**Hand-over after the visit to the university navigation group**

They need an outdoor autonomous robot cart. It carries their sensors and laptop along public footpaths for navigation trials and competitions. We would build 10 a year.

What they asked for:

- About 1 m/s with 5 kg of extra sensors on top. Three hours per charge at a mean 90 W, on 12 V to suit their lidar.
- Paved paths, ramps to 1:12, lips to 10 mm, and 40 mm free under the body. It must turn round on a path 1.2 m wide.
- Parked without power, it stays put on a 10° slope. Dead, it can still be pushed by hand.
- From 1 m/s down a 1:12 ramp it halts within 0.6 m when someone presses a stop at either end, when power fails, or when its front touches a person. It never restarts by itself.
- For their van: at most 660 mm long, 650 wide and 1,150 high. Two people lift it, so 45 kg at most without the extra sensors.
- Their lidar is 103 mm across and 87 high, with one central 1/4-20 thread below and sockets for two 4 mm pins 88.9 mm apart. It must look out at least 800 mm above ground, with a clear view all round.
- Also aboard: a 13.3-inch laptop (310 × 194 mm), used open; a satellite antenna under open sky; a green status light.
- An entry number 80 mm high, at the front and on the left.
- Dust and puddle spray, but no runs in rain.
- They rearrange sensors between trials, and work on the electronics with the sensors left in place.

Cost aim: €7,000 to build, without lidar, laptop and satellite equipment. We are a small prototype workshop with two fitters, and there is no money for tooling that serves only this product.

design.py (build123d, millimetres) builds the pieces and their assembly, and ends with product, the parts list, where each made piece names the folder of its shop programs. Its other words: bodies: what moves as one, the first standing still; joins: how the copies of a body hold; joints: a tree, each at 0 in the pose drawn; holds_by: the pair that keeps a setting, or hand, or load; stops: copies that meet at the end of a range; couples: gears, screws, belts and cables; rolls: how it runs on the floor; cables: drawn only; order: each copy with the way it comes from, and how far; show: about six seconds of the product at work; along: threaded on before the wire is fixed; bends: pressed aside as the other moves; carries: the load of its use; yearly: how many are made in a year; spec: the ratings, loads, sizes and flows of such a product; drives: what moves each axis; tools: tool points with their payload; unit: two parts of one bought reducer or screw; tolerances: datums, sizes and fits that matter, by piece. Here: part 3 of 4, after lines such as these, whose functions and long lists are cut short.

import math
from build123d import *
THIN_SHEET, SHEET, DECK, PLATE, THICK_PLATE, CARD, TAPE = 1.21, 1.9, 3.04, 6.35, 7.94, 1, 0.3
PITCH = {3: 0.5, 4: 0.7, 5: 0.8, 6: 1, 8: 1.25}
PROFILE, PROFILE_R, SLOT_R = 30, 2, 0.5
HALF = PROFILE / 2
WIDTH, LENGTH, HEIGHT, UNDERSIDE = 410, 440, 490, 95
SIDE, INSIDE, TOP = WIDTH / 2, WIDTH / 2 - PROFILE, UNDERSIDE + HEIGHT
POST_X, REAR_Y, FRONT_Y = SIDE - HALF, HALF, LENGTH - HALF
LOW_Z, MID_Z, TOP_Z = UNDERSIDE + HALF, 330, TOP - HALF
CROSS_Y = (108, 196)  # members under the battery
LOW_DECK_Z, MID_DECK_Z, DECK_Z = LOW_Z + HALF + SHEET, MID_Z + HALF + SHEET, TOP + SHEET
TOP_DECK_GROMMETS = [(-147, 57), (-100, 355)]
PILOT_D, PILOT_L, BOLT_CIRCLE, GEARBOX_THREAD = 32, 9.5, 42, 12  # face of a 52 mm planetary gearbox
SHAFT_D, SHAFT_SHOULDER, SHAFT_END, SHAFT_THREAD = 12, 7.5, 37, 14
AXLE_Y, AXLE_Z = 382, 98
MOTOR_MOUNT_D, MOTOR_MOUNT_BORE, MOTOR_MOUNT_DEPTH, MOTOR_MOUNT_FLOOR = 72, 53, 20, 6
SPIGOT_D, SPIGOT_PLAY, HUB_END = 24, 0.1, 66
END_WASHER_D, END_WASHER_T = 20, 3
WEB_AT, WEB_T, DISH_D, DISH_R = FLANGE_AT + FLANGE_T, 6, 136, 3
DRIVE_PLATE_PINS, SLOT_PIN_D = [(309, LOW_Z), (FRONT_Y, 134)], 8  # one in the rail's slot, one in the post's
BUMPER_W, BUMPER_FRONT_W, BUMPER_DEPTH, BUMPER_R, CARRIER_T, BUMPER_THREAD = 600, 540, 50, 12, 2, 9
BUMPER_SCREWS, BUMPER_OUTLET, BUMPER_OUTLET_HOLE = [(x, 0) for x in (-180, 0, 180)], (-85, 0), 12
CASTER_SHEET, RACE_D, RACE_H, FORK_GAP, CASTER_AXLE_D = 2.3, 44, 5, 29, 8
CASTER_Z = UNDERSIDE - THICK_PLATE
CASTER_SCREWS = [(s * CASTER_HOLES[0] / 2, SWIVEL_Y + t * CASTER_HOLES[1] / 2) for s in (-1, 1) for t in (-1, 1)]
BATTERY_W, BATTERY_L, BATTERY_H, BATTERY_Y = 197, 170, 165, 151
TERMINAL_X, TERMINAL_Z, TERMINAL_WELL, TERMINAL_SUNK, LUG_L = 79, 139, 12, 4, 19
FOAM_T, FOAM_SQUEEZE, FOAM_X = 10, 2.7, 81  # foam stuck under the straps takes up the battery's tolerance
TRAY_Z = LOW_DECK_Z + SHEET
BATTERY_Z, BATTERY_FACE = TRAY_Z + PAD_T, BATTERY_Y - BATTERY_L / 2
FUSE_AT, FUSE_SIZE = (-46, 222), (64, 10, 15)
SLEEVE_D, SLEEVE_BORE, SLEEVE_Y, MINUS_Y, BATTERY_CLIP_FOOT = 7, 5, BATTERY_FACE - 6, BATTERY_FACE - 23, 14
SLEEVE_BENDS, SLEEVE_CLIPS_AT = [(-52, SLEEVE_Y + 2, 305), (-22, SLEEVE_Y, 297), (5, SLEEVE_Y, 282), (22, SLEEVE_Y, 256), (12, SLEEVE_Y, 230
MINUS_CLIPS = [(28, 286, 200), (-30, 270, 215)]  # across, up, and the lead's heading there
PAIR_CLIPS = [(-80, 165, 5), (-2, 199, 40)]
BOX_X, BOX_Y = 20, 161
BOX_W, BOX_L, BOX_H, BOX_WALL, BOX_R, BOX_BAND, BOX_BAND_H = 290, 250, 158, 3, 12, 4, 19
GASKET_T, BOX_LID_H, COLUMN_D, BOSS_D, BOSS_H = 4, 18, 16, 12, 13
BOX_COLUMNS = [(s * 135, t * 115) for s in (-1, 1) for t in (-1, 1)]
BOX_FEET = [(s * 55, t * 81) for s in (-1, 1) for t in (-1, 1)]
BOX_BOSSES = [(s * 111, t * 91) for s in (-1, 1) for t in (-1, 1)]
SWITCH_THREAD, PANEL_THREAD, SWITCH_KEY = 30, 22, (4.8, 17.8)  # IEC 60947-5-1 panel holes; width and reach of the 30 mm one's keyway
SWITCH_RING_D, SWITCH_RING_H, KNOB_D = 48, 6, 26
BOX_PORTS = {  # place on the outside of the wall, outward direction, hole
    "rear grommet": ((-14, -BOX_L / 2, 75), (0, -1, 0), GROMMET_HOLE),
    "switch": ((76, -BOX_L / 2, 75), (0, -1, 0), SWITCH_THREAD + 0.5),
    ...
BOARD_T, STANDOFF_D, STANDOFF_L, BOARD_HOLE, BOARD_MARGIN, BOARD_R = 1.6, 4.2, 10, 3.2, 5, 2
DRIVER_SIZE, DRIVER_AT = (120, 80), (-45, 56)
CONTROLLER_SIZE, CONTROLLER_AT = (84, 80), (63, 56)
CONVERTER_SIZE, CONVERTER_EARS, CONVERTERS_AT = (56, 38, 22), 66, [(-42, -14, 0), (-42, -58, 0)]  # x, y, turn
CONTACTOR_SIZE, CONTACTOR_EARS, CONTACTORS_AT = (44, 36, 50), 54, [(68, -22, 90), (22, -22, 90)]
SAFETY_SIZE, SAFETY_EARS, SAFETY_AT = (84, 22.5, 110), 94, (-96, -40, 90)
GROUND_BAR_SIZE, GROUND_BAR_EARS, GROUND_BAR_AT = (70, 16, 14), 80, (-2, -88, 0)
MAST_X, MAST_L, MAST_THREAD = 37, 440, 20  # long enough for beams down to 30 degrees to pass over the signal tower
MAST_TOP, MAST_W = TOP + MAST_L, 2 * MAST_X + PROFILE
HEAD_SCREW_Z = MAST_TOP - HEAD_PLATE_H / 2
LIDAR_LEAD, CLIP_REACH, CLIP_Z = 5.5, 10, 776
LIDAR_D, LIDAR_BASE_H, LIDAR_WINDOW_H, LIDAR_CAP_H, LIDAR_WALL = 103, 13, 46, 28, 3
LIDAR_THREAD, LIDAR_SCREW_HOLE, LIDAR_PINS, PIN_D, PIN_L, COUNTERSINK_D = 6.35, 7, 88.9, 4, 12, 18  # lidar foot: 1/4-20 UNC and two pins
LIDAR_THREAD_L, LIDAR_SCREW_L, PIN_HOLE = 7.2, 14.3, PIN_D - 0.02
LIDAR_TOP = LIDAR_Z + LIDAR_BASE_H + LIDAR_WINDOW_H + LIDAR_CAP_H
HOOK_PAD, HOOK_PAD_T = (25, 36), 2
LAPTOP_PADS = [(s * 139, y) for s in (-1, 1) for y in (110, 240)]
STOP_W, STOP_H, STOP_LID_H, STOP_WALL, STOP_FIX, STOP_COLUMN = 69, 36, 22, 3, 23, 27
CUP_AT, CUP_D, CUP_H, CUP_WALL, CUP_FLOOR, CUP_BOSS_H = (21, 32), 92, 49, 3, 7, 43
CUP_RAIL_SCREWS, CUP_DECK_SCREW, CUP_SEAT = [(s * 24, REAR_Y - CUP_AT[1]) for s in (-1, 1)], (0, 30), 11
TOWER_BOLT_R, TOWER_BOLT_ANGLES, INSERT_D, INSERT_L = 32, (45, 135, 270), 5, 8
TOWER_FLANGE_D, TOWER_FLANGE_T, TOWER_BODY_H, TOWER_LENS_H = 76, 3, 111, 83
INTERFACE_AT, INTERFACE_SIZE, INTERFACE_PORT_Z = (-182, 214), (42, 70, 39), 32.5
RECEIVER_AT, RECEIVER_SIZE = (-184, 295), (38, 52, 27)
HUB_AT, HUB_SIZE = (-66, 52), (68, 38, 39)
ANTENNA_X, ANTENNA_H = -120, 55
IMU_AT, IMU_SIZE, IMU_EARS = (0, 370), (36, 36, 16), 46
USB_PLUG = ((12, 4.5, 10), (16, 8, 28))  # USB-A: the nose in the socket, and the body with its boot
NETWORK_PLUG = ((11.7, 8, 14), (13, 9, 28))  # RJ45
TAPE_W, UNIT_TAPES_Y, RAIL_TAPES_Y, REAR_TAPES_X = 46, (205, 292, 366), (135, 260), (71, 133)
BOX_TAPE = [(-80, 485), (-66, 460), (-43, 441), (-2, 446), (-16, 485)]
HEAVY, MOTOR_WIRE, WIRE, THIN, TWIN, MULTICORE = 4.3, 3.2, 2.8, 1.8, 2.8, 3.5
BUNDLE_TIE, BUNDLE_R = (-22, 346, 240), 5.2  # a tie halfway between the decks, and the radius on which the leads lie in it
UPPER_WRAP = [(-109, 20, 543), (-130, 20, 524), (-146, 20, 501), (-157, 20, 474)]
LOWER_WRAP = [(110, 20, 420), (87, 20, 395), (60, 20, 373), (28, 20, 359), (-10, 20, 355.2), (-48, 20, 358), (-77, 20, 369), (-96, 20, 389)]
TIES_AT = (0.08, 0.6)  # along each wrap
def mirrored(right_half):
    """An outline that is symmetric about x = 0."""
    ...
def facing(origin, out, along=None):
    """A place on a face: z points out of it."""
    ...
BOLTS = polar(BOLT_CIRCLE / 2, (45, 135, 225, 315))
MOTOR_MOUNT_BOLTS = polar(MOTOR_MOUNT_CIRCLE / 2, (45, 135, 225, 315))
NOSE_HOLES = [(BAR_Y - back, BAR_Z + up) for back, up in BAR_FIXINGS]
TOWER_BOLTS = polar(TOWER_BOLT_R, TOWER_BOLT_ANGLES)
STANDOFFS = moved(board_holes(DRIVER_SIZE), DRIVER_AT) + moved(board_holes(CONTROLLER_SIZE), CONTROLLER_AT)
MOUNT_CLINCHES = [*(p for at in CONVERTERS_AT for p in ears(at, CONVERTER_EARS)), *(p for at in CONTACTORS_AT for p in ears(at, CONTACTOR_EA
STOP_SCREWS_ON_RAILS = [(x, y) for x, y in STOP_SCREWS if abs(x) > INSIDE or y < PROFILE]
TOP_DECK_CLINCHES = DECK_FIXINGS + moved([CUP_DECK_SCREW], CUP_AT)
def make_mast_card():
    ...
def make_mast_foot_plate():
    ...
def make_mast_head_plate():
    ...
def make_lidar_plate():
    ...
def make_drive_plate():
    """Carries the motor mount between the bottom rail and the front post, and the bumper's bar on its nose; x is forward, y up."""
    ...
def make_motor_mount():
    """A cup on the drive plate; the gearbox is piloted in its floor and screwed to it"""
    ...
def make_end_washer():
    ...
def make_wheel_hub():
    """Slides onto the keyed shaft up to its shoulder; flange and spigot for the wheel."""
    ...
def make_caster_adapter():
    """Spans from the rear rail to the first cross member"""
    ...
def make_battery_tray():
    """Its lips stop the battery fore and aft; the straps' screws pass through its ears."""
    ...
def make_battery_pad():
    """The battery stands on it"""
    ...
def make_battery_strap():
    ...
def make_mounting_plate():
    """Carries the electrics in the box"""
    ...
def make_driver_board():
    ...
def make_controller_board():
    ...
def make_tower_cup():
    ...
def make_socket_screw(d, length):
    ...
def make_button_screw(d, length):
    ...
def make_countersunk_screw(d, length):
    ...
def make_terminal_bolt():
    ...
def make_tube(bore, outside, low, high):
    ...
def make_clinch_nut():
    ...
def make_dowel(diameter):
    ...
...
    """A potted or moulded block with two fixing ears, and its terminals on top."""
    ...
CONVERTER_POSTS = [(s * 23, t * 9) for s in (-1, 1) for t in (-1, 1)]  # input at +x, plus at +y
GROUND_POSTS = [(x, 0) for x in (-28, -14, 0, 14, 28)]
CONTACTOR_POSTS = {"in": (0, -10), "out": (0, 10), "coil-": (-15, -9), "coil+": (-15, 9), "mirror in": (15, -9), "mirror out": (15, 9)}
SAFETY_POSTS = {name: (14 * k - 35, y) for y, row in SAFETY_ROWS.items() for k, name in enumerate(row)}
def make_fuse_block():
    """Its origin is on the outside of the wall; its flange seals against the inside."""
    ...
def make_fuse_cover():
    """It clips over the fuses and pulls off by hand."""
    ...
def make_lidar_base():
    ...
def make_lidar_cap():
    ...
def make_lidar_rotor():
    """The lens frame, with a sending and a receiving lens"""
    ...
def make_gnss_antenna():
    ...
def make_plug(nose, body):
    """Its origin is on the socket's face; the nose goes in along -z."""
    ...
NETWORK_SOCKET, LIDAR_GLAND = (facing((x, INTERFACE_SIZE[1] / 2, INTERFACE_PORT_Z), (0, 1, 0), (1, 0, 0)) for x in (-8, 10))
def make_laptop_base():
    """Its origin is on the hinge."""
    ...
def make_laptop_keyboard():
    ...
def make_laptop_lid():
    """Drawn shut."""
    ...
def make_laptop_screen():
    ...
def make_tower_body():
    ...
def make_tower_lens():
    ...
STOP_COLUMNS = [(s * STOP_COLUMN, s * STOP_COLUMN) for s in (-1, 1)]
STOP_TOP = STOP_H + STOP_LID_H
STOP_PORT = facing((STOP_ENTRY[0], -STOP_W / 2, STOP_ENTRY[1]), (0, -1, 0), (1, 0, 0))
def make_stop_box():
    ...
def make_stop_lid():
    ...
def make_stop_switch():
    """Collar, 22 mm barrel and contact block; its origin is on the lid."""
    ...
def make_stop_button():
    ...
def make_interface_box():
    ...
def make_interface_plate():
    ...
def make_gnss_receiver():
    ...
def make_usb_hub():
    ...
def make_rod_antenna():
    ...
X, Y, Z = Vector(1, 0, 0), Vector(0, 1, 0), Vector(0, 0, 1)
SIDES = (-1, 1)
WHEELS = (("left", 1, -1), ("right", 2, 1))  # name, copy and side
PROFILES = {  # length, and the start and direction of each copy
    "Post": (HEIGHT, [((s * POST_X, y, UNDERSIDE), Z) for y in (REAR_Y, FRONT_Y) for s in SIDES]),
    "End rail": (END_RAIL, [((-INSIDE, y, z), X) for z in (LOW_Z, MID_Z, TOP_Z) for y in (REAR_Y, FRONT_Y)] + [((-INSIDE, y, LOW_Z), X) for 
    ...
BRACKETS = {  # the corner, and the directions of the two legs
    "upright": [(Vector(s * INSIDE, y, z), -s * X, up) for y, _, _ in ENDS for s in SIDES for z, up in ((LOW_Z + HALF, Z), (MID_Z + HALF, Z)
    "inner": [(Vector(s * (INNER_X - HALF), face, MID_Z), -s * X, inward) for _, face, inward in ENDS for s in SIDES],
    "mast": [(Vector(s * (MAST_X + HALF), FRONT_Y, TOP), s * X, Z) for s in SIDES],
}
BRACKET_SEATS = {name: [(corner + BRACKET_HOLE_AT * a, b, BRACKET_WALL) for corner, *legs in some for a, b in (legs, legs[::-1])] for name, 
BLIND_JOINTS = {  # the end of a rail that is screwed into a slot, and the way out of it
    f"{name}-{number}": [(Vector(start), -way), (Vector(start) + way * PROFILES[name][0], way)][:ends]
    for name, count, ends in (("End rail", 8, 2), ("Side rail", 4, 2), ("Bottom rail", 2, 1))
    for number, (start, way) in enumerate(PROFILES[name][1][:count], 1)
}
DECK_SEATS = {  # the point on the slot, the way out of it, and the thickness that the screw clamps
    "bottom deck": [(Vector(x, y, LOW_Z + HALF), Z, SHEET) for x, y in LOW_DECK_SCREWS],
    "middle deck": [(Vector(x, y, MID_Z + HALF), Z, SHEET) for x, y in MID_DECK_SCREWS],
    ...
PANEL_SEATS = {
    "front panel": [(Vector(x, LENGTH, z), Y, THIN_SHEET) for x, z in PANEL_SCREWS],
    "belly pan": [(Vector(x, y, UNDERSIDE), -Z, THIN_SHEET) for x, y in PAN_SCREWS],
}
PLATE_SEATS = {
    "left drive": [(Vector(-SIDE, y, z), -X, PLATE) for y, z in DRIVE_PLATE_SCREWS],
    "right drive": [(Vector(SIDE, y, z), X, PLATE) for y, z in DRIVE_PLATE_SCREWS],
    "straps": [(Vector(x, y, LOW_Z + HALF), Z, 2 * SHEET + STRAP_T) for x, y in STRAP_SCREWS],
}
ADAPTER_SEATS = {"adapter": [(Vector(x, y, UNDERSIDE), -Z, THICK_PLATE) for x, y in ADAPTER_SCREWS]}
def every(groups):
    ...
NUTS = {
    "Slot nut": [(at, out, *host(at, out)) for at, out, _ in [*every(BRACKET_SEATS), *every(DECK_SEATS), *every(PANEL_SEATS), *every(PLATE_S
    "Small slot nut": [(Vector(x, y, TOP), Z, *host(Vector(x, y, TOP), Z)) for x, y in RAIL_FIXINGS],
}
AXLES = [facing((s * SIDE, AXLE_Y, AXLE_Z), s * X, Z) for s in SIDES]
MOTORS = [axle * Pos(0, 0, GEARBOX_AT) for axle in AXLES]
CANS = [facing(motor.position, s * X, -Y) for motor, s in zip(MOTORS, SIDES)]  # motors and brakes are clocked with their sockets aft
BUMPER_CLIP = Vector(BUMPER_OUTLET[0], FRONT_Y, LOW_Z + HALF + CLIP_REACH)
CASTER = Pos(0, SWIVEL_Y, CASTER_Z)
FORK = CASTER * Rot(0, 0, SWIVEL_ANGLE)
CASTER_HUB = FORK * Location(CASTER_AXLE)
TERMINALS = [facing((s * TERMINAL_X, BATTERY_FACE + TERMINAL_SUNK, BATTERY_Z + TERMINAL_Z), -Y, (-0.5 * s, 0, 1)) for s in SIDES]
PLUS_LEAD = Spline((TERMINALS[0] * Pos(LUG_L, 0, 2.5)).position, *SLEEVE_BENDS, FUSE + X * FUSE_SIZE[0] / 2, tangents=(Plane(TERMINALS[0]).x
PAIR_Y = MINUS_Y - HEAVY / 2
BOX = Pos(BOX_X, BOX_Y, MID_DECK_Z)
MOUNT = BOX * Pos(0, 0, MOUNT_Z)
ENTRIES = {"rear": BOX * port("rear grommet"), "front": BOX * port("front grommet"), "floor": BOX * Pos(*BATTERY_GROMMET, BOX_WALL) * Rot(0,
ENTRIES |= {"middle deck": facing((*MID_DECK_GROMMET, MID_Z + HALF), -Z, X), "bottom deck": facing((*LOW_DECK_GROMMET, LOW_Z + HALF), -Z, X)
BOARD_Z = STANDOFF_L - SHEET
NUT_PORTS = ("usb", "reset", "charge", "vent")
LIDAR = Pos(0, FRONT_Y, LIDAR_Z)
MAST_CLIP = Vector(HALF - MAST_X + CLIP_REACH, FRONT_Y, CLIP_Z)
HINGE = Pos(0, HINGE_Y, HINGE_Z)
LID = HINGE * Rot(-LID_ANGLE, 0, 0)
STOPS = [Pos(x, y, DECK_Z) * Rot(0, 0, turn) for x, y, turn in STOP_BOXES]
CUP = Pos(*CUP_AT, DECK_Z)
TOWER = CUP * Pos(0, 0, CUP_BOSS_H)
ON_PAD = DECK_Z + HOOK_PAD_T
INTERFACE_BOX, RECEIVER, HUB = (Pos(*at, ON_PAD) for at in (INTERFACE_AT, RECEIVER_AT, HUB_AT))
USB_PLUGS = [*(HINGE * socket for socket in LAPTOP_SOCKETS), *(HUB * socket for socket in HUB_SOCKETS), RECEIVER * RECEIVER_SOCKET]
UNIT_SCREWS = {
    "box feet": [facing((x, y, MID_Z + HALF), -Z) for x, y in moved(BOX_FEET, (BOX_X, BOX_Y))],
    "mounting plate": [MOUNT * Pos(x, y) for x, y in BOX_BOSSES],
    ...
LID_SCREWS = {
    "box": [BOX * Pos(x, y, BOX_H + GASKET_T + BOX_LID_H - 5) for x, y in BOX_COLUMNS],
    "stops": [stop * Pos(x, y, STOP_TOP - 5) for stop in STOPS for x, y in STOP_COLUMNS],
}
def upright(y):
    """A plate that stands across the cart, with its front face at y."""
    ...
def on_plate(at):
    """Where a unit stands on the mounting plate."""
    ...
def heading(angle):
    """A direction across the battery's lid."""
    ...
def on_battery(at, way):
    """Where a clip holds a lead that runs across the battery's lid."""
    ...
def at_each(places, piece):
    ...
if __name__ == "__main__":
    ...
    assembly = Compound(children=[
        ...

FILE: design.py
        *at_each([Pos(x, y, DECK_Z) for x, y in TOP_DECK_GROMMETS], make_grommet(SHEET)),  # Deck grommet
        ENTRIES["rear"] * make_sealing_grommet("rear"),  # Rear grommet-1
        ENTRIES["front"] * make_sealing_grommet("front"),  # Front grommet-1
        ENTRIES["floor"] * make_sealing_grommet("floor"),  # Floor grommet-1
        ENTRIES["middle deck"] * make_sealing_grommet("middle deck"),  # Middle deck grommet-1
        ENTRIES["bottom deck"] * make_sealing_grommet("bottom deck"),  # Bottom deck grommet-1
        *at_each([stop * STOP_PORT for stop in STOPS], make_sealing_grommet("stop")),  # Stop box grommet
        *at_each([*(facing((x, y, TOP), -Z) for x, y in TOP_DECK_CLINCHES), *(BOX * facing((x, y, BOSS_H), -Z) for x, y in MOUNT_CLINCHES), *(facing((s * (SIDE - SHEET), y, z), -s * X) for s in SIDES for y, z in NOSE_HOLES)], make_clinch_nut()),  # Clinch nut
        *at_each([facing((x, AXLE_Y, AXLE_Z), X, Y) for x in (-SIDE - PLATE, SIDE)], make_drive_plate()),  # Drive plate
        *at_each([facing((s * (SIDE + PLATE), y, z), -s * X) for s in SIDES for y, z in DRIVE_PLATE_PINS], make_dowel(SLOT_PIN_D)),  # Slot pin
        *at_each([axle * Pos(0, 0, PLATE) for axle in AXLES], make_motor_mount()),  # Motor mount
        *at_each([axle * facing((x, y, 0), -Z) for axle in AXLES for x, y in MOTOR_MOUNT_BOLTS], make_socket_screw(4, 16)),  # Mount screw, thread lock
        *at_each(MOTORS, make_gearbox_housing()),  # Gearbox housing
        *at_each(MOTORS, make_gearbox_output()),  # Gearbox output
        *at_each(CANS, make_motor_stator()),  # Motor stator
        *at_each(MOTORS, make_motor_rotor()),  # Motor rotor
        *at_each(CANS, make_motor_brake()),  # Motor brake
        *at_each(MOTORS, make_brake_lever()),  # Brake release lever
        *at_each(MOTORS, make_encoder()),  # Motor encoder
        *at_each(MOTORS, make_key()),  # Shaft key
        *at_each([motor * Pos(x, y, MOTOR_MOUNT_FLOOR) for motor in MOTORS for x, y in BOLTS], make_socket_screw(5, 16)),  # Gearbox screw, thread lock
        *at_each(AXLES, make_wheel_hub()),  # Wheel hub
        *at_each(AXLES, make_wheel_rim()),  # Wheel rim
        *at_each(AXLES, make_tyre()),  # Tyre
        *at_each([axle * Pos(x, y, WEB_AT + WEB_T) for axle in AXLES for x, y in BOLTS], make_button_screw(5, 14)),  # Wheel screw, thread lock
        *at_each([axle * Pos(0, 0, HUB_END) for axle in AXLES], make_end_washer()),  # End washer
        *at_each([axle * Pos(0, 0, HUB_END + END_WASHER_T) for axle in AXLES], make_button_screw(5, 16)),  # End screw, thread lock
        Pos(0, 0, CASTER_Z) * make_caster_adapter(),  # Caster adapter-1
        CASTER * make_caster_plate(),  # Caster plate-1
        FORK * make_caster_fork(),  # Caster fork-1
        CASTER_HUB * make_caster_axle(),  # Caster axle-1
        CASTER_HUB * make_caster_wheel(),  # Caster wheel-1
        CASTER_HUB * make_caster_tread(),  # Caster tread-1
        *at_each([facing((x, y, CASTER_Z - CASTER_SHEET), -Z) for x, y in CASTER_SCREWS], make_button_screw(6, 10)),  # Caster screw, thread lock
        Pos(0, BATTERY_Y, LOW_DECK_Z) * make_battery_tray(),  # Battery tray-1
        Pos(0, BATTERY_Y, TRAY_Z) * make_battery_pad(),  # Battery pad-1
        Pos(0, BATTERY_Y, BATTERY_Z) * make_battery(),  # Battery-1
        *at_each([Pos(0, y, TRAY_Z) for y in CROSS_Y], make_battery_strap()),  # Battery strap
        *at_each([Pos(s * FOAM_X, y, BATTERY_Z + BATTERY_H) for y in CROSS_Y for s in SIDES], make_foam_pad()),  # Foam pad
        *at_each(TERMINALS, make_cable_lug()),  # Terminal lug
        *at_each([place * Pos(0, 0, 1) for place in TERMINALS], make_tube(6.4, 12, 0, 0.5)),  # Spring washer
        *at_each([place * Pos(0, 0, 1.5) for place in TERMINALS], make_terminal_bolt()),  # Terminal bolt
        TERMINALS[0] * make_terminal_boot(),  # Terminal boot-1
        TERMINALS[1] * make_terminal_boot(),  # Minus terminal boot-1
        make_wrap(PLUS_LEAD, SLEEVE_D, SLEEVE_BORE),  # Plus lead sleeve-1
        *at_each([on_battery(((PLUS_LEAD @ share).X, SLEEVE_Y, (PLUS_LEAD @ share).Z), PLUS_LEAD % share) for share in SLEEVE_CLIPS_AT], make_cable_clip(SLEEVE_D + 0.5, BATTERY_FACE - SLEEVE_Y, BATTERY_CLIP_FOOT, 5)),  # Sleeve clip
        *at_each([on_battery((x, MINUS_Y, z), heading(angle)) for x, z, angle in MINUS_CLIPS], make_cable_clip(HEAVY, BATTERY_FACE - MINUS_Y, BATTERY_CLIP_FOOT)),  # Lead stand-off
        *at_each([on_battery((x, PAIR_Y, z), heading(angle)) for x, z, angle in PAIR_CLIPS], make_cable_clip(2 * HEAVY, BATTERY_FACE - PAIR_Y, BATTERY_CLIP_FOOT)),  # Pair stand-off
        Pos(FUSE_AT[0], BATTERY_FACE, FUSE_AT[1]) * make_fuse_holder(),  # Main fuse holder-1
        Pos(FUSE_AT[0], BATTERY_FACE, FUSE_AT[1]) * make_fuse_tape(),  # Fuse tape-1
        BOX * make_control_box(),  # Control box-1
        BOX * Pos(0, 0, BOX_H) * make_box_gasket(),  # Box gasket-1
        BOX * Pos(0, 0, BOX_H + GASKET_T) * make_box_lid(),  # Box lid-1
        BOX * port("switch") * make_main_switch(),  # Main switch-1
        BOX * port("switch") * Pos(0, 0, 1) * make_switch_knob(),  # Main switch knob-1
        BOX * port("switch") * make_switch_ring(),  # Switch nut-1
        BOX * facing(BOX_PORTS["usb"][0], Y, -X) * make_usb_outlet(),  # USB outlet-1
        BOX * port("reset") * make_panel_fitting(PANEL_THREAD, 28, 8, 18),  # Reset button-1
        BOX * port("charge") * make_panel_fitting(PANEL_THREAD, 28, 6, 18, 16),  # Charge socket-1
        BOX * port("charge") * make_socket_cap(),  # Socket cap-1
        BOX * port("vent") * make_vent(),  # Vent-1
        *at_each([BOX * port(name) * Pos(0, 0, -BOX_WALL - 5) for name in NUT_PORTS], make_panel_nut(PANEL_THREAD, 27)),  # Panel nut
        BOX * Pos(0, 0, BOSS_H) * make_mounting_plate(),  # Mounting plate-1
        *at_each([MOUNT * Pos(x, y, -SHEET) for x, y in STANDOFFS], make_tube(3, STANDOFF_D, 0, STANDOFF_L)),  # Standoff
        MOUNT * Pos(*DRIVER_AT, BOARD_Z) * make_driver_board(),  # Driver board-1
        MOUNT * Pos(*CONTROLLER_AT, BOARD_Z) * make_controller_board(),  # Controller board-1
        *at_each([MOUNT * Pos(x, y, BOARD_Z + BOARD_T) for x, y in STANDOFFS], make_socket_screw(3, 6)),  # Board screw
        on_plate(CONVERTERS_AT[0]) * make_eared_unit(CONVERTER_SIZE, CONVERTER_EARS, CONVERTER_POSTS, 7),  # Logic converter-1
        on_plate(CONVERTERS_AT[1]) * make_eared_unit(CONVERTER_SIZE, CONVERTER_EARS, CONVERTER_POSTS, 7),  # Sensor converter-1
        *at_each([on_plate(at) for at in CONTACTORS_AT], make_eared_unit(CONTACTOR_SIZE, CONTACTOR_EARS, CONTACTOR_POSTS.values())),  # Contactor
        on_plate(SAFETY_AT) * make_eared_unit(SAFETY_SIZE, SAFETY_EARS, SAFETY_POSTS.values()),  # Safety relay-1
        on_plate(GROUND_BAR_AT) * make_eared_unit(GROUND_BAR_SIZE, GROUND_BAR_EARS, GROUND_POSTS),  # Ground terminal bar-1

        BOX * FUSE_PORT * make_fuse_block(),  # Fuse block-1
        BOX * FUSE_PORT * make_fuse_cover(),  # Fuse cover-1
        *at_each(every(UNIT_SCREWS), make_socket_screw(4, 8)),  # Unit screw
        *at_each([Pos(x, y, DECK_Z + STOP_WALL) for x, y in STOP_SCREWS_ON_RAILS], make_socket_screw(4, 12)),  # Stop box screw
        *at_each([CUP * Pos(*CUP_DECK_SCREW, CUP_SEAT), *(CUP * Pos(x, y, CUP_FLOOR) for x, y in CUP_RAIL_SCREWS)], make_socket_screw(4, 16)),  # Cup screw
        *at_each(every(LID_SCREWS), make_socket_screw(4, 25)),  # Lid screw
        upright(LENGTH + DECK) * make_mast_foot_plate(),  # Mast foot plate-1
        upright(LENGTH - PROFILE) * Pos(0, HEAD_SCREW_Z) * make_mast_head_plate(),  # Mast head plate-1
        upright(LENGTH + CARD) * make_mast_card(),  # Mast card-1
        Pos(0, FRONT_Y, MAST_TOP) * make_lidar_plate(),  # Lidar plate-1
        *at_each([LIDAR * Pos(s * MAST_X, 0, -0.04) for s in SIDES], make_countersunk_screw(8, 25)),  # Mast screw
        *at_each([LIDAR * Pos(0, s * LIDAR_PINS / 2, -THICK_PLATE) for s in SIDES], make_dowel(PIN_D)),  # Dowel
        facing((0, FRONT_Y, MAST_TOP), -Z) * make_socket_screw(LIDAR_THREAD, LIDAR_SCREW_L),  # Sensor screw-1
        LIDAR * make_lidar_base(),  # Lidar base-1
        LIDAR * make_tube(LIDAR_D - 2 * LIDAR_WALL, LIDAR_D - 1, LIDAR_BASE_H, LIDAR_BASE_H + LIDAR_WINDOW_H),  # Lidar window-1
        LIDAR * Pos(0, 0, LIDAR_BASE_H + LIDAR_WINDOW_H) * make_lidar_cap(),  # Lidar cap-1
        LIDAR * Pos(0, 0, LIDAR_BASE_H + 2.05) * make_lidar_rotor(),  # Lidar rotor-1
        Pos(0, FRONT_Y, LIDAR_TOP + HOOK_PAD_T) * make_gnss_antenna(),  # GNSS antenna-1
        *at_each([*(Pos(x, y, DECK_Z) for x, y in (*LAPTOP_PADS, INTERFACE_AT, RECEIVER_AT, HUB_AT)), Pos(0, FRONT_Y, LIDAR_TOP)], make_hook_pad()),  # Hook and loop pad
        HINGE * make_laptop_base(),  # Laptop base-1
        HINGE * make_laptop_keyboard(),  # Laptop keyboard-1
        LID * make_laptop_lid(),  # Laptop lid-1
        LID * make_laptop_screen(),  # Laptop screen-1
        make_mast_tape(),  # Mast tape-1
        CUP * make_tower_cup(),  # Tower cup-1
        *at_each([TOWER * Pos(x, y) for x, y in TOWER_BOLTS], make_tube(4, INSERT_D, -INSERT_L, 0)),  # Insert
        TOWER * make_tower_body(),  # Signal tower-1
        TOWER * Pos(0, 0, TOWER_BODY_H) * make_tower_lens(),  # Signal lamp-1
        *at_each(STOPS, make_stop_box()),  # Stop box
        *at_each(STOPS, make_stop_lid()),  # Stop box lid
        *at_each([stop * Pos(0, 0, STOP_TOP) for stop in STOPS], make_stop_switch()),  # Stop switch
        *at_each([stop * Pos(0, 0, STOP_TOP) for stop in STOPS], make_stop_button()),  # Stop button
        INTERFACE_BOX * make_interface_box(),  # Interface box-1
        INTERFACE_BOX * make_interface_plate(),  # Interface end plate-1
        RECEIVER * make_gnss_receiver(),  # GNSS receiver-1
        HUB * make_usb_hub(),  # USB hub-1
        *at_each(USB_PLUGS, make_plug(*USB_PLUG)),  # USB plug
        INTERFACE_BOX * NETWORK_SOCKET * make_plug(*NETWORK_PLUG),  # Network plug-1
        *at_each([Pos(-SIDE, y, TOP) for y in UNIT_TAPES_Y], make_unit_tape()),  # Unit tape
        *at_each([Pos(-SIDE, y, MID_Z + HALF) for y in RAIL_TAPES_Y], make_rail_tape()),  # Rail tape
        STOPS[0] * Pos(0, -STOP_W / 2) * make_tape([(-28, 3), (-17, 3), (-17, 20), (1, 20), (1, 3), (20, 3), (20, 34), (-28, 34)]),  # Stop box tape-1
        Pos(HUB_AT[0], HUB_AT[1] - HUB_SIZE[1] / 2, ON_PAD) * make_tape([(-10, 0), (32, 0), (14, 37), (-26, 24), (-26, 16), (-14, 12)]),  # Hub tape-1
        *at_each([Pos(x, 0, TOP_Z) for x in REAR_TAPES_X], make_tape(mirrored([(TAPE_W / 2, -HALF), (TAPE_W / 2, HALF)]))),  # Rear rail tape
        Pos(0, BOX_Y - BOX_L / 2) * make_tape(BOX_TAPE),  # Box tape-1
        Pos(ANTENNA_X, REAR_Y, DECK_Z) * make_rod_antenna(),  # Rod antenna-1
        Pos(*IMU_AT, DECK_Z) * make_eared_unit(IMU_SIZE, IMU_EARS),  # Inertial sensor-1
        make_wrap(Spline(*UPPER_WRAP)),  # Upper spiral wrap-1
        make_wrap(Spline(*LOWER_WRAP)),  # Lower spiral wrap-1
        make_cable_tie(UPPER_WRAP, TIES_AT[0], TOP - PROFILE),  # Upper cable tie-1
        make_cable_tie(LOWER_WRAP, TIES_AT[1], MID_DECK_Z),  # Lower cable tie-1
        Pos(MAST_CLIP) * make_cable_clip(LIDAR_LEAD, CLIP_REACH),  # Cable clip-1
        facing(BUMPER_CLIP, Y, Z) * make_cable_clip(TWIN, CLIP_REACH),  # Bumper lead clip-1
        Pos(BUNDLE_TIE) * make_tube(2 * BUNDLE_R + MULTICORE, 2 * BUNDLE_R + MULTICORE + 2, -2, 2),  # Bundle tie-1
    ])

# ---------------------------------------------------------------- Pieces


def named(piece, *numbers):
    return [f"{piece}-{n}" for n in numbers]


def first(piece, count):
    return named(piece, *range(1, count + 1))


def numbered(piece, groups, name):
    """The copies of a piece that belong to one group of places."""
    before = sum(len(groups[key]) for key in list(groups)[: list(groups).index(name)])
    return named(piece, *range(before + 1, before + len(groups[name]) + 1))


def thread(d, start, end, points=((0, 0),), male=False, pitch=None):
    return [{"male": male, "d": d, "pitch": pitch or PITCH[d], "from": [x, y, start], "to": [x, y, end]} for x, y in points]


def made(folder, material, finish, **more):
    return {"folder": folder, "material": material, "finish": finish, **more}


def plated(name):
    return {"bought": name, "finish": "zinc steel"}


def bought(name, material, finish, grams, **more):
    return {"bought": name, "material": material, "finish": finish, "grams": grams, **more}


EXTRUDED, BENT, MACHINED, STAINLESS, STEEL = "aluminium 6063-T6", "aluminium 5052-H32", "aluminium 6061-T6", "stainless steel 303", "mild steel S235"
BLACK, BLACK_RUBBER, BLACK_ANODISED, WHITE = "#17181b plastic", "black rubber", "#1a1b1f anodised", "#ece8df plastic"
GEARMOTOR = "planetary gearbox motor 12 V 60 W 3000 rpm, 30:1, 52 mm, IP54, shaft for 350 N radial, with Hall encoder, suppression capacitors, keyed sockets and a spring-applied brake 0.2 N m with hand release and its switch"
SAFETY_BUMPER = "safety bumper 600 x 44 x 50, skinned foam on a ribbed aluminium strip, with an NC contact chain 24 V 0.5 A, made to length, dead for 20 at most at each end"
DRIVE_WHEEL = "wheel 196 x 52, solid rubber tyre moulded on its disc, 100 kg, bored 24 H9 with four steel-sleeved holes on 42 to order"
SWIVEL_CASTER = "swivel castor 75 mm with side lock, 60 kg, plate 70 x 58"
LEAD_BATTERY = "sealed lead-acid battery 12 V 40 Ah"
ENCLOSURE = "ASA enclosure 290 x 250 x 180 with clear lid, gasket and brass inserts, holes cut to order"
ISOLATOR = "rotary main switch 48 V 63 A, two poles, body 56 x 56 x 60, M6 terminals, keyed 30 mm collar"
CHARGE_SOCKET = "charging socket 22 mm with sealing cap, two poles 16 A, and a contact that the plug opens"
FUSE_PANEL = "sealed panel blade fuse block with clip-on cover: 40 A and three of 3 A on a bus, 15 A apart"
SCANNER = "3D lidar, 32 channels, 360 deg, 12 V 10 W, with its own motor and encoder"
LAPTOP = "laptop computer 13.3 inch with torque hinge and its own cells"
SIGNAL_TOWER = "LED signal tower 50 mm, green, 12 V 2 W"
STOP_STATION = "emergency stop button in box, 22 mm, latching, two NC contacts 10 A"
INTERFACE = "lidar interface box 12 V, Ethernet"
PANEL_MALE = thread(PANEL_THREAD, 0, -12, male=True, pitch=1.5)

PIECES = {
    "Post": made("post", EXTRUDED, "aluminium"),
    "End rail": made("end_rail", EXTRUDED, "aluminium"),
    "Side rail": made("side_rail", EXTRUDED, "aluminium"),
    "Bottom rail": made("bottom_rail", EXTRUDED, "aluminium"),
    "Mast upright": made("mast_upright", EXTRUDED, "aluminium"),
    "Corner guard": made("corner_guard", "ASA", "#2a2a2c plastic"),
    "Belly pan": made("belly_pan", BENT, "#1c2028 paint"),
    "Bumper bar": made("bumper_bar", BENT, BLACK_ANODISED),
    "Bottom deck": made("bottom_deck", BENT, "#1c2028 paint"),
    "Middle deck": made("middle_deck", BENT, "aluminium"),
    "Top deck": made("top_deck", BENT, "aluminium"),
    "Front panel": made("front_panel", BENT, "#77757a paint"),
    "Number card": made("number_card", "PET", "#8fb0d6 plastic"),
    "Mast card": made("mast_card", "PET", "#d5d8e6 plastic"),
    "Mast foot plate": made("mast_foot_plate", BENT, "aluminium"),
    "Mast head plate": made("mast_head_plate", BENT, "aluminium"),
    "Lidar plate": made("lidar_plate", MACHINED, "aluminium"),
    "Drive plate": made("drive_plate", MACHINED, BLACK_ANODISED),
    "Motor mount": made("motor_mount", MACHINED, BLACK_ANODISED),
    "End washer": made("end_washer", STAINLESS, "stainless steel"),
    "Wheel hub": made("wheel_hub", MACHINED, "aluminium"),
    "Caster adapter": made("caster_adapter", MACHINED, BLACK_ANODISED),
    "Battery tray": made("battery_tray", BENT, "aluminium"),
    "Battery pad": made("battery_pad", "rubber EPDM", BLACK_RUBBER),
    "Battery strap": made("battery_strap", BENT, "#4a4c50 paint"),
    "Mounting plate": made("mounting_plate", BENT, "aluminium"),
    "Driver board": made("driver_board", "FR4", "green plastic"),
    "Controller board": made("controller_board", "FR4", "green plastic"),
    "Tower cup": made("tower_cup", "ASA", WHITE),
    "Corner bracket": bought("die-cast corner bracket 28 x 28 with locating tabs, for slot 8", "aluminium A380", "aluminium", 18),
    "Slot nut": bought("T-slot nut M6 with spring ball, for slot 8", STEEL, "zinc steel", 6, threads=thread(6, -0.6, -8)),
    "Small slot nut": bought("T-slot nut M4 with spring ball, for slot 8", STEEL, "zinc steel", 7, threads=thread(4, -0.6, -8)),
    "Bracket screw, thread lock": plated("ISO4762 M6x12"),
    "Deck screw, thread lock": plated("ISO7380 M6x10"),
    "Panel screw, thread lock": plated("ISO7380 M6x8"),
    "Plate screw, thread lock": plated("ISO4762 M6x14"),
    "Adapter screw, thread lock": plated("ISO4762 M6x16"),
    "Rail screw, thread lock": plated("ISO7380 M8x20"),
    "Gearbox screw, thread lock": plated("ISO4762 M5x16"),
    "Mount screw, thread lock": plated("ISO4762 M4x16"),
    "Bar screw, thread lock": plated("ISO4762 M4x12"),
    "Wheel screw, thread lock": plated("ISO7380 M5x14"),
    "End screw, thread lock": plated("ISO7380 M5x16"),
    "Caster screw, thread lock": plated("ISO7380 M6x10"),
    "Terminal bolt": {"bought": "ISO4017 M6x10"},
    "Spring washer": {"bought": "DIN137 M6"},
    "Unit screw": plated("ISO4762 M4x8"),
    "Stop box screw": plated("ISO4762 M4x12"),
    "Cup screw": plated("ISO4762 M4x16"),
    "Lid screw": plated("ISO4762 M4x25"),
    "Board screw": plated("ISO4762 M3x6"),
    "Mast screw": plated("ISO10642 M8x25"),
    "Sensor screw": bought("socket cap screw 1/4-20 UNC x 9/16", "stainless steel 304", "stainless steel", 6, threads=thread(LIDAR_THREAD, 0, -LIDAR_SCREW_L, male=True, pitch=1.27)),
    "Dowel": {"bought": "ISO2338 4x12"},
    "Slot pin": {"bought": "ISO2338 8x12"},
    "Clinch nut": {"bought": "CLINCH M4"},
    "Standoff": {"bought": "STANDOFF M3x10"},
    "Insert": {"bought": "INSERT M4x8"},
    "Shaft key": bought("parallel key DIN 6885 A 4 x 4 x 20", "steel C45", "steel", 2.4),
    "Wheel rim": bought(DRIVE_WHEEL, "PA6-GF30", BLACK, 290),
    "Tyre": bought(DRIVE_WHEEL, "rubber NR", "#232325 rubber", 680),
    "Rear grommet": bought("split sealing grommet, 8 cables, for a 32 mm hole in 3 mm", "rubber EPDM", BLACK_RUBBER, 6),
    "Front grommet": bought("split sealing grommet, 9 cables of 2.8 to 3.5, for a 32 mm hole in 3 mm", "rubber EPDM", BLACK_RUBBER, 6),
    "Middle deck grommet": bought("split strain-relief grommet, 9 cables of 2.8 to 3.5, for a 32 mm hole in 2 mm", "rubber EPDM", BLACK_RUBBER, 6),
    "Bottom deck grommet": bought("split strain-relief grommet, 8 cables of 3 to 3.5, for a 32 mm hole in 2 mm", "rubber EPDM", BLACK_RUBBER, 6),
    "Bumper carrier": bought(SAFETY_BUMPER, EXTRUDED, BLACK_ANODISED, 212, threads=thread(4, 0, -BUMPER_THREAD, BUMPER_SCREWS)),
    "Bumper": bought(SAFETY_BUMPER, "foam", BLACK_RUBBER, 135),
    "Floor grommet": bought("split sealing grommet, 2 cables, for an 18 mm hole in 5 mm", "rubber EPDM", BLACK_RUBBER, 3),
    "Stop box grommet": bought("sealing grommet, 2 cables, for an 11 mm hole in 3 mm", "rubber EPDM", BLACK_RUBBER, 1),
    "Deck grommet": bought("grommet for a 32 mm hole in 2 mm", "rubber EPDM", BLACK_RUBBER, 4),
    "Gearbox housing": bought(GEARMOTOR, STEEL, "steel", 330, threads=thread(5, 0, -GEARBOX_THREAD, BOLTS)),
    "Gearbox output": bought(GEARMOTOR, "steel C45", "steel", 240, threads=thread(5, SHAFT_END, SHAFT_END - SHAFT_THREAD)),
    "Motor stator": bought(GEARMOTOR, STEEL, "zinc steel", 400),
    "Motor rotor": bought(GEARMOTOR, STEEL, "copper", 280),
    "Motor brake": bought(GEARMOTOR, STEEL, "zinc steel", 265),
    "Brake release lever": bought(GEARMOTOR, STEEL, "#17181b paint", 22),
    "Motor encoder": bought(GEARMOTOR, "PA6", BLACK, 15),
    "Caster plate": bought(SWIVEL_CASTER, STEEL, "zinc steel", 110),
    "Caster fork": bought(SWIVEL_CASTER, STEEL, "zinc steel", 135),
    "Caster axle": bought(SWIVEL_CASTER, STEEL, "zinc steel", 20),
    "Caster wheel": bought(SWIVEL_CASTER, "PP", BLACK, 65),
    "Caster tread": bought(SWIVEL_CASTER, "rubber", "#8f8a80 rubber", 30),
    # A unit of many materials is listed by the material of its case, with its whole mass
    "Battery": bought(LEAD_BATTERY, "ABS", "#25272a plastic", 12000, threads=[{"male": False, "d": 6, "pitch": 1, "from": [s * TERMINAL_X, TERMINAL_SUNK - BATTERY_L / 2, TERMINAL_Z], "to": [s * TERMINAL_X, TERMINAL_SUNK + 12 - BATTERY_L / 2, TERMINAL_Z]} for s in SIDES]),
    "Foam pad": bought("self-adhesive closed-cell EPDM foam pad 25 x 25 x 10", "foam", BLACK_RUBBER, 1),
    "Terminal lug": bought("ring terminal lug M6 for 6 mm2", "copper", "zinc steel", 3),
    "Terminal boot": bought("terminal cover, red", "rubber", "#d8232a rubber", 6),
    "Minus terminal boot": bought("terminal cover, black", "rubber", BLACK_RUBBER, 6),
    "Plus lead sleeve": bought("silicone-coated glass-fibre sleeve, 5 mm bore, 175 long", "silicone", "#e0333c rubber", 4, flexible=True),
    "Sleeve clip": bought("self-adhesive cable clamp 7 mm", "PA6", BLACK, 1),
    "Lead stand-off": bought("self-adhesive stand-off cable clamp 4.5 mm", "PA6", BLACK, 1),
    "Pair stand-off": bought("self-adhesive stand-off cable clamp 9 mm", "PA6", BLACK, 1),
    "Main fuse holder": bought("self-adhesive in-line strip fuse holder with fuse 50 A", "PA6", "#d8352a plastic", 15),
    "Fuse tape": bought("cloth adhesive tape", "fabric", "#c9b496 plastic", 1),
    "Hub tape": bought("cloth adhesive tape 50 mm", "fabric", "#c9b496 plastic", 1),
    "Unit tape": bought("cloth adhesive tape, grey", "fabric", "#9aa0ad plastic", 1),
    "Rail tape": bought("cloth adhesive tape, grey", "fabric", "#9aa0ad plastic", 1),
    "Stop box tape": bought("cloth adhesive tape, grey", "fabric", "#5c6068 plastic", 1),
    "Rear rail tape": bought("cloth adhesive tape, grey", "fabric", "#9aa0ad plastic", 1),
    "Box tape": bought("film tape 75 mm", "PET", "#e6e0d4 plastic", 1, flexible=True),
    "Mast tape": bought("film tape 75 mm", "PET", "#d9dde4 plastic", 2, flexible=True),
    "Control box": bought(ENCLOSURE, "ASA", "#ddd3c2 plastic", 880, threads=thread(4, BOX_H, BOX_H - 12, BOX_COLUMNS) + thread(4, BOSS_H, BOSS_H - 9, BOX_BOSSES) + thread(4, 0, 9, BOX_FEET)),
    "Box gasket": bought(ENCLOSURE, "rubber EPDM", BLACK_RUBBER, 30),
    "Box lid": bought(ENCLOSURE, "PC", "clear", 340),
    "Main switch": bought(ISOLATOR, "PA6", BLACK, 250, threads=thread(SWITCH_THREAD, SWITCH_RING_H, -BOX_WALL, male=True, pitch=1.5)),
    "Main switch knob": bought(ISOLATOR, "PA6", "#8e99a6 plastic", 5),
    "Switch nut": bought("round front ring M30x1.5, 48 mm", "PA6", BLACK, 7, threads=thread(SWITCH_THREAD, 0, SWITCH_RING_H, pitch=1.5)),
    "Panel nut": bought("lock nut M22x1.5", "PA6", BLACK, 2, threads=thread(PANEL_THREAD, 0, 5, pitch=1.5)),
    "USB outlet": bought("USB bulkhead connector with angled plug", "PA6", BLACK, 35, threads=PANEL_MALE),
    "Reset button": bought("push button 22 mm, NO contact 24 V 3 A", "PA6", "#2456b8 plastic", 20, threads=PANEL_MALE),  # its sprung cap is drawn in one with the body
    "Charge socket": bought(CHARGE_SOCKET, "PA6", BLACK, 20, threads=PANEL_MALE),
    "Socket cap": bought(CHARGE_SOCKET, "rubber EPDM", BLACK_RUBBER, 3),
    "Vent": bought("membrane vent plug M22", "PA6", "grey plastic", 5, threads=PANEL_MALE),
    "Logic converter": bought("DC-DC converter 12 V to 5 V 3 A", "aluminium A380", "aluminium", 60),
    "Sensor converter": bought("DC-DC converter 9-18 V to 12 V 3 A", "aluminium A380", "aluminium", 60),
    "Contactor": bought("DC contactor 80 A with mirror contact, coil 12 V 4 W with suppressor", "PA6", BLACK, 180),
    "Safety relay": bought("safety relay 12 V 2 W, two channels with cross-fault detection, monitored reset, three NO contacts 6 A", "PA6", "#e5b61e plastic", 190),
    "Fuse block": bought(FUSE_PANEL, "PA6", "#33363b plastic", 90, threads=thread(4, -BOX_WALL, -BOX_WALL - 6, FUSE_SCREWS)),
    "Fuse cover": bought(FUSE_PANEL, "PC", "clear", 10),
    "Ground terminal bar": bought("bus bar terminal block, 5 ways, 100 A", "brass C360", "brass", 50),
    "Lidar base": bought(SCANNER, MACHINED, "aluminium", 270, threads=thread(LIDAR_THREAD, 0, LIDAR_THREAD_L, pitch=1.27)),
    "Lidar window": bought(SCANNER, "PC", "#0a4a8c plastic", 45),
    "Lidar cap": bought(SCANNER, MACHINED, "aluminium", 130),
    "Lidar rotor": bought(SCANNER, MACHINED, BLACK, 480),
    "GNSS antenna": bought("GNSS patch antenna, active, 3.3 V", "ASA", "#1b2a33 plastic", 140),
    "GNSS receiver": bought("GNSS receiver, USB 5 V 0.5 W", "ABS", "#6f93c4 plastic", 35),
    "Hook and loop pad": bought("self-adhesive hook and loop pad 25 x 36", "PA6", BLACK, 1),
    "Laptop base": bought(LAPTOP, MACHINED, "#aeb6c4 paint", 880),
    "Laptop keyboard": bought(LAPTOP, "ABS", BLACK, 70),
    "Laptop lid": bought(LAPTOP, MACHINED, "#aeb6c4 paint", 200),
    "Laptop screen": bought(LAPTOP, "glass", "#0f1f33 plastic", 150),
    "Signal tower": bought(SIGNAL_TOWER, "ASA", WHITE, 110),
    "Signal lamp": bought(SIGNAL_TOWER, "PC", "#46d68a plastic", 30),
    "Stop box": bought(STOP_STATION, "PC", BLACK, 55, threads=thread(4, STOP_H, STOP_H - 12, STOP_COLUMNS)),
    "Stop box lid": bought(STOP_STATION, "PC", "#e5b61e plastic", 40),
    "Stop switch": bought(STOP_STATION, "PA6", BLACK, 40),
    "Stop button": bought(STOP_STATION, "PA6", "#c4202e plastic", 12),
    "Interface box": bought(INTERFACE, "ABS", "#1f2022 plastic", 90),
    "Interface end plate": bought(INTERFACE, BENT, "#e6d9bf paint", 6),
    "USB hub": bought("USB hub 5 V with gamepad radio receiver", "ABS", "#2b2628 plastic", 70),
    "USB plug": bought("USB-A plug, moulded on its lead", "PVC", BLACK, 6),
    "Network plug": bought("RJ45 plug, moulded on a USB to Ethernet lead", "PVC", BLACK, 6),
    "Rod antenna": bought("rod antenna 2.4 GHz with M6 stud", "stainless steel 304", "#b9bcc2 paint", 10, threads=thread(6, 0, -10, male=True)),
    "Inertial sensor": bought("inertial sensor, 6 axes, USB 5 V 0.3 W", MACHINED, "#d2691e paint", 30),
    "Upper spiral wrap": bought("spiral cable wrap 12 mm, 90 long", "HDPE", BLACK, 3, flexible=True),
    "Lower spiral wrap": bought("spiral cable wrap 12 mm, 240 long", "HDPE", BLACK, 8, flexible=True),
    "Cable clip": bought("self-adhesive cable clamp 6 mm", "PA6", WHITE, 1),
    "Bumper lead clip": bought("self-adhesive cable clamp 3 mm", "PA6", BLACK, 1),
    "Bundle tie": bought("cable tie 4 mm", "PA6", WHITE, 1, flexible=True),
    "Upper cable tie": bought("cable tie 4 mm on a raised adhesive mount", "PA6", BLACK, 1, flexible=True),
    "Lower cable tie": bought("cable tie 4 mm on an adhesive mount", "PA6", BLACK, 1, flexible=True),
}

# ---------------------------------------------------------------- Order of assembly


CLINCH_NUTS = {"deck": TOP_DECK_CLINCHES, "mount": MOUNT_CLINCHES, "left": NOSE_HOLES, "right": NOSE_HOLES}
DECK_CLINCH_NUTS, MOUNT_CLINCH_NUTS, *BAR_CLINCH_NUTS = (numbered("Clinch nut", CLINCH_NUTS, name) for name in CLINCH_NUTS)


def put(copies, way=None, travel=40, **more):
    step = {"put": [copies] if isinstance(copies, str) else list(copies), **more}
    return step | {"from": list(way), "travel": travel} if way else step


def aside(name, steps, way=None, travel=60, **more):
    return [{"group": name, "steps": steps}, put(f"@{name}", way, travel, **more)]


def by_path(copies, paths):
    """One step for all the copies that come the same way."""
    steps = {}
    for copy, path in zip(copies, paths):
        steps.setdefault(tuple(tuple(round(v, 1) + 0 for v in move) for move in path if move.length), []).append(copy)
    return [put(some, path=[list(move) for move in path]) for path, some in steps.items()]


SLOT_NUTS = [(f"{piece}-{n}", *nut) for piece, some in NUTS.items() for n, nut in enumerate(some, 1)]


def fitted(profile):
    """Aside, a rail or upright gets its slot nuts, which stay where they are put, and the screws of its blind joints."""
    nuts = [(nut, along) for nut, _, _, owner, along in SLOT_NUTS if owner == profile]
    steps = [put(profile)]
    if nuts:
        steps.append(put([nut for nut, _ in nuts], nuts[0][1], PROFILES[profile.rpartition("-")[0]][0]))
    if profile in BLIND_JOINTS:
        steps += [put(screw, out, 25) for screw, (_, out) in zip(numbered("Rail screw, thread lock", BLIND_JOINTS, profile), BLIND_JOINTS[profile])]
    return {"group": profile.lower().replace("-", " "), "steps": steps}


def rail(profile, way=None, travel=40, **more):
    return put(f"@{fitted(profile)['group']}", way, travel, **more)


def side_steps(n):
    """Each rail slides along the rear post to its key hole and is tightened there; the front post slides onto their other ends."""
    return [put(f"Post-{n}"), rail(f"Bottom rail-{n}", -Z), rail(f"Side rail-{n}", Z, TOP - MID_Z + PROFILE), rail(f"Side rail-{n + 2}", Z), put(f"Post-{n + 2}", Z, HEIGHT + PROFILE)]


def post_nuts(low, high):
    return put([nut for nut, at, _, owner, _ in SLOT_NUTS if owner.startswith("Post") and low <= at.Z < high], Z, HEIGHT)


def screwed(piece, seats, name, away=lambda at: Vector()):
    return by_path(numbered(piece, seats, name), [(out * 26, away(at)) for at, out, _ in seats[name]])


def endways(at):
    return Y * (80 if at.Y > LENGTH / 2 else -80)


def brackets(name, away):
    return by_path(numbered("Corner bracket", BRACKETS, name), [((a + b) * 20, away(corner)) for corner, a, b in BRACKETS[name]])


def bracketed(name, away):
    return brackets(name, away) + screwed("Bracket screw, thread lock", BRACKET_SEATS, name, away)


def frame_steps():
    """No rail is let go before it is fast: the inner ones are hung on the tabs of brackets that are screwed on first."""
    inner = list(zip(numbered("Bracket screw, thread lock", BRACKET_SEATS, "inner"), BRACKET_SEATS["inner"]))
    inner_screws = lambda way: by_path(*zip(*((screw, (out * 26, Z * 80)) for screw, (_, out, _) in inner if out.dot(way))))
    return [
        *(fitted(f"{name}-{n}") for name, (_, copies) in PROFILES.items() if name != "Post" for n in range(1, len(copies) + 1)),
        *side_steps(1), rail("End rail-1", -Z), rail("End rail-2", -Z), *aside("right side", side_steps(2), Z, HEIGHT),
        post_nuts(UNDERSIDE, MID_Z), *(rail(f"End rail-{n}", Z, TOP - MID_Z + PROFILE) for n in (3, 4)),
        post_nuts(MID_Z, TOP), rail("End rail-5", Z), rail("End rail-6", Z), *bracketed("upright", endways),
        *(rail(f"End rail-{n}", path=[[0, AXLE_Y - y, 0], [0, 0, -60]]) for n, y in enumerate(CROSS_Y, 7)),
        *brackets("inner", lambda corner: Z * 80), *inner_screws(Y),
        *(rail(f"Side rail-{n}", path=[[s * 6, 0, 0], [0, 0, 300]]) for n, s in enumerate(SIDES, 5)), *inner_screws(X),
    ]


def drive_steps(side, n, out):
    """Nothing is pressed onto the gearbox's shaft; with the end screw out, hub and wheel slide off and bare the gearbox's screws."""
    two, four = (2 * n - 1, 2 * n), range(4 * n - 3, 4 * n + 1)
    gearmotor = [f"{part}-{n}" for part in ("Gearbox housing", "Gearbox output", "Motor stator", "Motor rotor", "Motor brake", "Brake release lever", "Motor encoder")]
    drive = [put(f"Drive plate-{n}"), put(named("Slot pin", *two), -out, 15)]
    drive += [put(f"Motor mount-{n}", out, 20), put(named("Mount screw, thread lock", *four), -out, 20), put(gearmotor, -out, 80)]
    drive += [put(named("Gearbox screw, thread lock", *four), out, 40), put(f"Shaft key-{n}", Z, 10), put(f"Wheel hub-{n}", out, 40)]
    # The drive comes in low, rises until its lever stands through the deck, and is pushed onto its pins.
    return [*aside(f"{side} drive", drive, path=[list(out * 7), [0, 0, -50], list(out * 190)]), *screwed("Plate screw, thread lock", PLATE_SEATS, f"{side} drive")]


def wheel_steps(n, out):
    screws = named("Wheel screw, thread lock", *range(4 * n - 3, 4 * n + 1))
    return [put([f"Wheel rim-{n}", f"Tyre-{n}"], out, 60), put(screws, out, 20), put(f"End washer-{n}", out, 15), put(f"End screw, thread lock-{n}", out, 25)]


def bumper_steps():
    bar = [put("Bumper bar-1"), *(put(nuts, -s * X, 10) for nuts, s in zip(BAR_CLINCH_NUTS, SIDES)), put(["Bumper carrier-1", "Bumper-1"], Y, 20), put(numbered("Unit screw", UNIT_SCREWS, "bumper"), -Y, 40)]
    return [*aside("bumper", bar, Y), *(put(named("Bar screw, thread lock", 2 * n - 1, 2 * n), s * X, 20) for _, n, s in WHEELS)]


def box_steps():
    fittings = ["USB outlet-1", "Reset button-1", "Charge socket-1", "Vent-1"]
    outward = [Vector(BOX_PORTS[name][1]) for name in NUT_PORTS]
    plate = [put("Mounting plate-1"), put(first("Standoff", len(STANDOFFS)) + MOUNT_CLINCH_NUTS, -Z, 15), put(["Driver board-1", "Controller board-1"], Z), put(first("Board screw", len(STANDOFFS)), Z, 10)]
    plate += [put(["Logic converter-1", "Sensor converter-1", *first("Contactor", 2), "Safety relay-1", "Ground terminal bar-1"], Z), put(numbered("Unit screw", UNIT_SCREWS, "electrics"), Z, 12)]
    box = [put("Middle deck-1"), put("Middle deck grommet-1", Z, 12), put("Control box-1", Z), put(numbered("Unit screw", UNIT_SCREWS, "box feet"), -Z, 12), put("@electrics", Z, 170), put(numbered("Unit screw", UNIT_SCREWS, "mounting plate"), Z, 12)]
    box += [put("Rear grommet-1", -Y, 12), put("Front grommet-1", Y, 12), put("Floor grommet-1", -Z, 12), put(["Main switch-1", "Main switch knob-1"], path=[[0, 14, 0], [0, 0, 130]]), put("Switch nut-1", -Y, 12)]
    box += [put("Fuse block-1", path=[[-19, 0, 0], [0, 0, 120]]), put(numbered("Unit screw", UNIT_SCREWS, "fuse block"), X, 12), put("Fuse cover-1", X, 20)]
    box += [*by_path(fittings, [[way * 35] for way in outward]), *by_path(first("Panel nut", len(NUT_PORTS)), [(way * -16, Z * 140) for way in outward])]
    box += [put("Socket cap-1", X, 10), put("Box gasket-1", Z, 10), put("Box lid-1", Z, 25), put(numbered("Lid screw", LID_SCREWS, "box"), Z, 30)]
    return [{"group": "electrics", "steps": plate}, *aside("control box", box, path=[[0, 0, 8], [0, 34, 0], [400, 0, 0]]), *screwed("Deck screw, thread lock", DECK_SEATS, "middle deck", lambda at: endways(at) if at.Y < PROFILE else Z * 260)]


def stop_steps(n):
    return put([f"{part}-{n}" for part in ("Stop box lid", "Stop switch", "Stop button")], Z)


ORDER = [
    *frame_steps(),
    *aside("bottom deck", [put("Bottom deck-1"), put("Bottom deck grommet-1", Z, 12)], path=[[0, 0, 60], [-430, 0, 0]]),
    *screwed("Deck screw, thread lock", DECK_SEATS, "bottom deck"),
    *drive_steps("left", 1, -X), *drive_steps("right", 2, X), *bumper_steps(), *wheel_steps(1, -X), *wheel_steps(2, X),
    put("Belly pan-1", -Z), *screwed("Panel screw, thread lock", PANEL_SEATS, "belly pan"),
    *aside("caster", [put("Caster adapter-1"), put([f"Caster {part}-1" for part in ("plate", "fork", "axle", "wheel", "tread")], -Z), put(first("Caster screw, thread lock", 4), -Z, 12)], -Z, 20),
    *screwed("Adapter screw, thread lock", ADAPTER_SEATS, "adapter"),
    *box_steps(),
    rail("Mast upright-1", Z), rail("Mast upright-2", Z), *bracketed("mast", endways),
    *aside("top deck", [put("Top deck-1"), put(first("Deck grommet", 2), Z, 12), put(DECK_CLINCH_NUTS, -Z, 10)], Z),
    *screwed("Deck screw, thread lock", DECK_SEATS, "top deck"),
    put("Mast foot plate-1", Y), *screwed("Deck screw, thread lock", DECK_SEATS, "foot plate"),
    put("Mast head plate-1", -Y), *screwed("Deck screw, thread lock", DECK_SEATS, "head plate"),
    *aside("lidar plate", [put("Lidar plate-1"), put(first("Dowel", 2), Z, 15)], Z), put(first("Mast screw", 2), Z, 30),
    put([f"Lidar {part}-1" for part in ("base", "window", "cap", "rotor")], Z), put("Sensor screw-1", -Z, 20),
    put(first("Hook and loop pad", 8), Z, 10), put("GNSS antenna-1", Z),
    *aside("tower cup", [put("Tower cup-1"), put(first("Insert", 3), Z, 12)], Z),
    put([*first("Stop box", 2), "Inertial sensor-1"], Z), put(numbered("Unit screw", UNIT_SCREWS, "top deck") + first("Stop box screw", 2) + first("Cup screw", 3), Z, 200),
    put("Stop box grommet-1", -Y, 12), put("Stop box grommet-2", X, 12),
    stop_steps(1), stop_steps(2), put(numbered("Lid screw", LID_SCREWS, "stops"), Z, 30),
    put(["Signal tower-1", "Signal lamp-1"], Z), put(numbered("Unit screw", UNIT_SCREWS, "tower"), Z, 200),
    put(["Interface box-1", "Interface end plate-1"], Z), put(["GNSS receiver-1", "USB hub-1"], Z), put("Hub tape-1", -Y), put("Rod antenna-1", Z, 15),
    put("Front panel-1", Y), *screwed("Panel screw, thread lock", PANEL_SEATS, "front panel"),
    put(first("Corner guard", 4), Z, 30), put(named("Corner guard", 5, 6), -Z, 30),
    put("Cable clip-1", path=[[2, 0, 0], [0, 40, 0]]), put("Number card-1", -X), put("Mast card-1", Y),
    *aside("battery tray", [put("Battery tray-1"), put("Battery pad-1", Z, 20)], path=[[0, 0, 10], [-340, 0, 0]]),
    put("Battery-1", path=[[0, 0, 13], [-320, 0, 0]]),
    put(first("Foam pad", 4), path=[[0, 0, 2], [0, -220, 0]]),  # adhesive side up: the straps take them up as they come down, and keep them
    *(put(f"Battery strap-{n}", path=[[0, 0, 7], [0, -220, 0]]) for n in (2, 1)),
    *screwed("Plate screw, thread lock", PLATE_SEATS, "straps"),
    put(first("Terminal lug", 2), -Y, 20), put(first("Spring washer", 2), -Y, 15), put(first("Terminal bolt", 2), -Y, 15), put(["Terminal boot-1", "Minus terminal boot-1"], -Y, 20),

    put(first("Sleeve clip", 2) + first("Lead stand-off", 2) + first("Pair stand-off", 2), -Y, 20), put("Plus lead sleeve-1", in_place="threaded"),
    put("Bumper lead clip-1", Z, 20), put("Box tape-1", -Y, 3), put(first("Rear rail tape", len(REAR_TAPES_X)), -Y, 20),
    put(["Upper spiral wrap-1", "Lower spiral wrap-1"], in_place="wound"), put(["Upper cable tie-1", "Lower cable tie-1", "Bundle tie-1"], in_place="tied"),
    put([f"Laptop {part}-1" for part in ("base", "keyboard", "lid", "screen")], Z, 60), put("Mast tape-1", -Y, 30),
    *by_path(first("USB plug", len(USB_PLUGS)), [[Plane(place).z_dir * 14] for place in USB_PLUGS]), put("Network plug-1", Y, 18),
    put(first("Unit tape", len(UNIT_TAPES_Y)), -X, 20), put(first("Rail tape", len(RAIL_TAPES_Y)), path=[[0, 0, 5], [-40, 0, 0]]), put("Stop box tape-1", -Y, 20),
    put("Main fuse holder-1", -Y, 20), put("Fuse tape-1", -Y, 20),
]

# ---------------------------------------------------------------- Cables
#
# Rails
#   Battery  12 V, through a sleeved lead to the 50 A fuse on the battery, then the main switch and the fuse block's bus; 6 mm2. All returns meet on the ground bar.
#   Motors   12 V, 40 A fuse, through both contactors in series to the driver board; 15 A rated, 33 A at peak torque, 45 A stalled; 6 mm2.
#   Brakes   12 V, 1 A, from the motor rail behind the contactors, through a 1.5 A fuse on the driver board and the safety relay's contact 33-34.
#            The precharge alone gives their coils 2.3 V, so no brake lifts while a contactor is open or the motors' fuse is blown.
#   Stop     12 V, 3 A fuse, through the main switch's second pole and the charge socket's break contact to the safety relay's contacts 13 and 23; 1.1 A.
#            The relay's own supply A1 runs on from there through the switches of both hand releases and through the bumper. Nothing feeds it back
#            from the motors, so switching off, a blown fuse, the charger's plug, a lever or a bump stops the cart as a stop button does, until it is reset.
#   Lidar    12 V, 3 A fuse, steadied by the sensor converter; 1 A.
#   Logic    12 V, 3 A fuse, to the controller board (0.4 A) and to the logic converter, which gives the USB hub 5 V, 3 A.
#   Charger  14.4 V, 10 A, from the socket through a 15 A fuse of its own to the battery's side of the main switch; 2.5 mm2. The laptop runs on its own cells.
# Loads
#   Left and right motor    one 30 A bridge each on the driver board, with a Hall sensor in the motor's lead that reads its current both ways, driving
#                           or braking; XT30 plug and a red and black pair of 2.5 mm2. A gate on the controller enables the bridges only while the
#                           safety relay is in and the brakes are switched to lift, so bridge and spring never brake together.
#   Left and right brake    a low-side switch on the controller; 0.5 A each. A four-core lead each: two cores for the coil, two for the hand release's switch.
#   Bumper                  its contact chain, in series with the hand releases' switches on the controller; a sheathed pair.
#   Contactors              a safety contact each (14, 24), 0.33 A each. Contact 14 also precharges the driver's capacitors through 50 ohm, and tells the
#                           controller that the relay is in. The controller then closes the coils' common return, and opens it on a fault or when the motor rail fails.
#   Stop buttons            both contacts of each, in two channels, to the safety relay; a sheathed pair out to the front one, a link, a pair back.
#   Reset button            in series with both contactors' mirror contacts, so that a welded one forbids the restart.
#   Left and right encoder  the controller's counter inputs and its 5 V; a four-core lead each.
#   Signal tower            the controller's low-side switch; a red and black pair.
#   Lidar                   its own lead to the interface box, which has a red and black pair for power and Ethernet to the laptop.
#   Controller, inertial sensor and gamepad radio reach the laptop through the USB hub; the GNSS receiver has its own USB lead.

RED_WIRE, BLACK_WIRE, GREY_WIRE = "#e0333c plastic", "#141416 plastic", "#c9c4bc plastic"
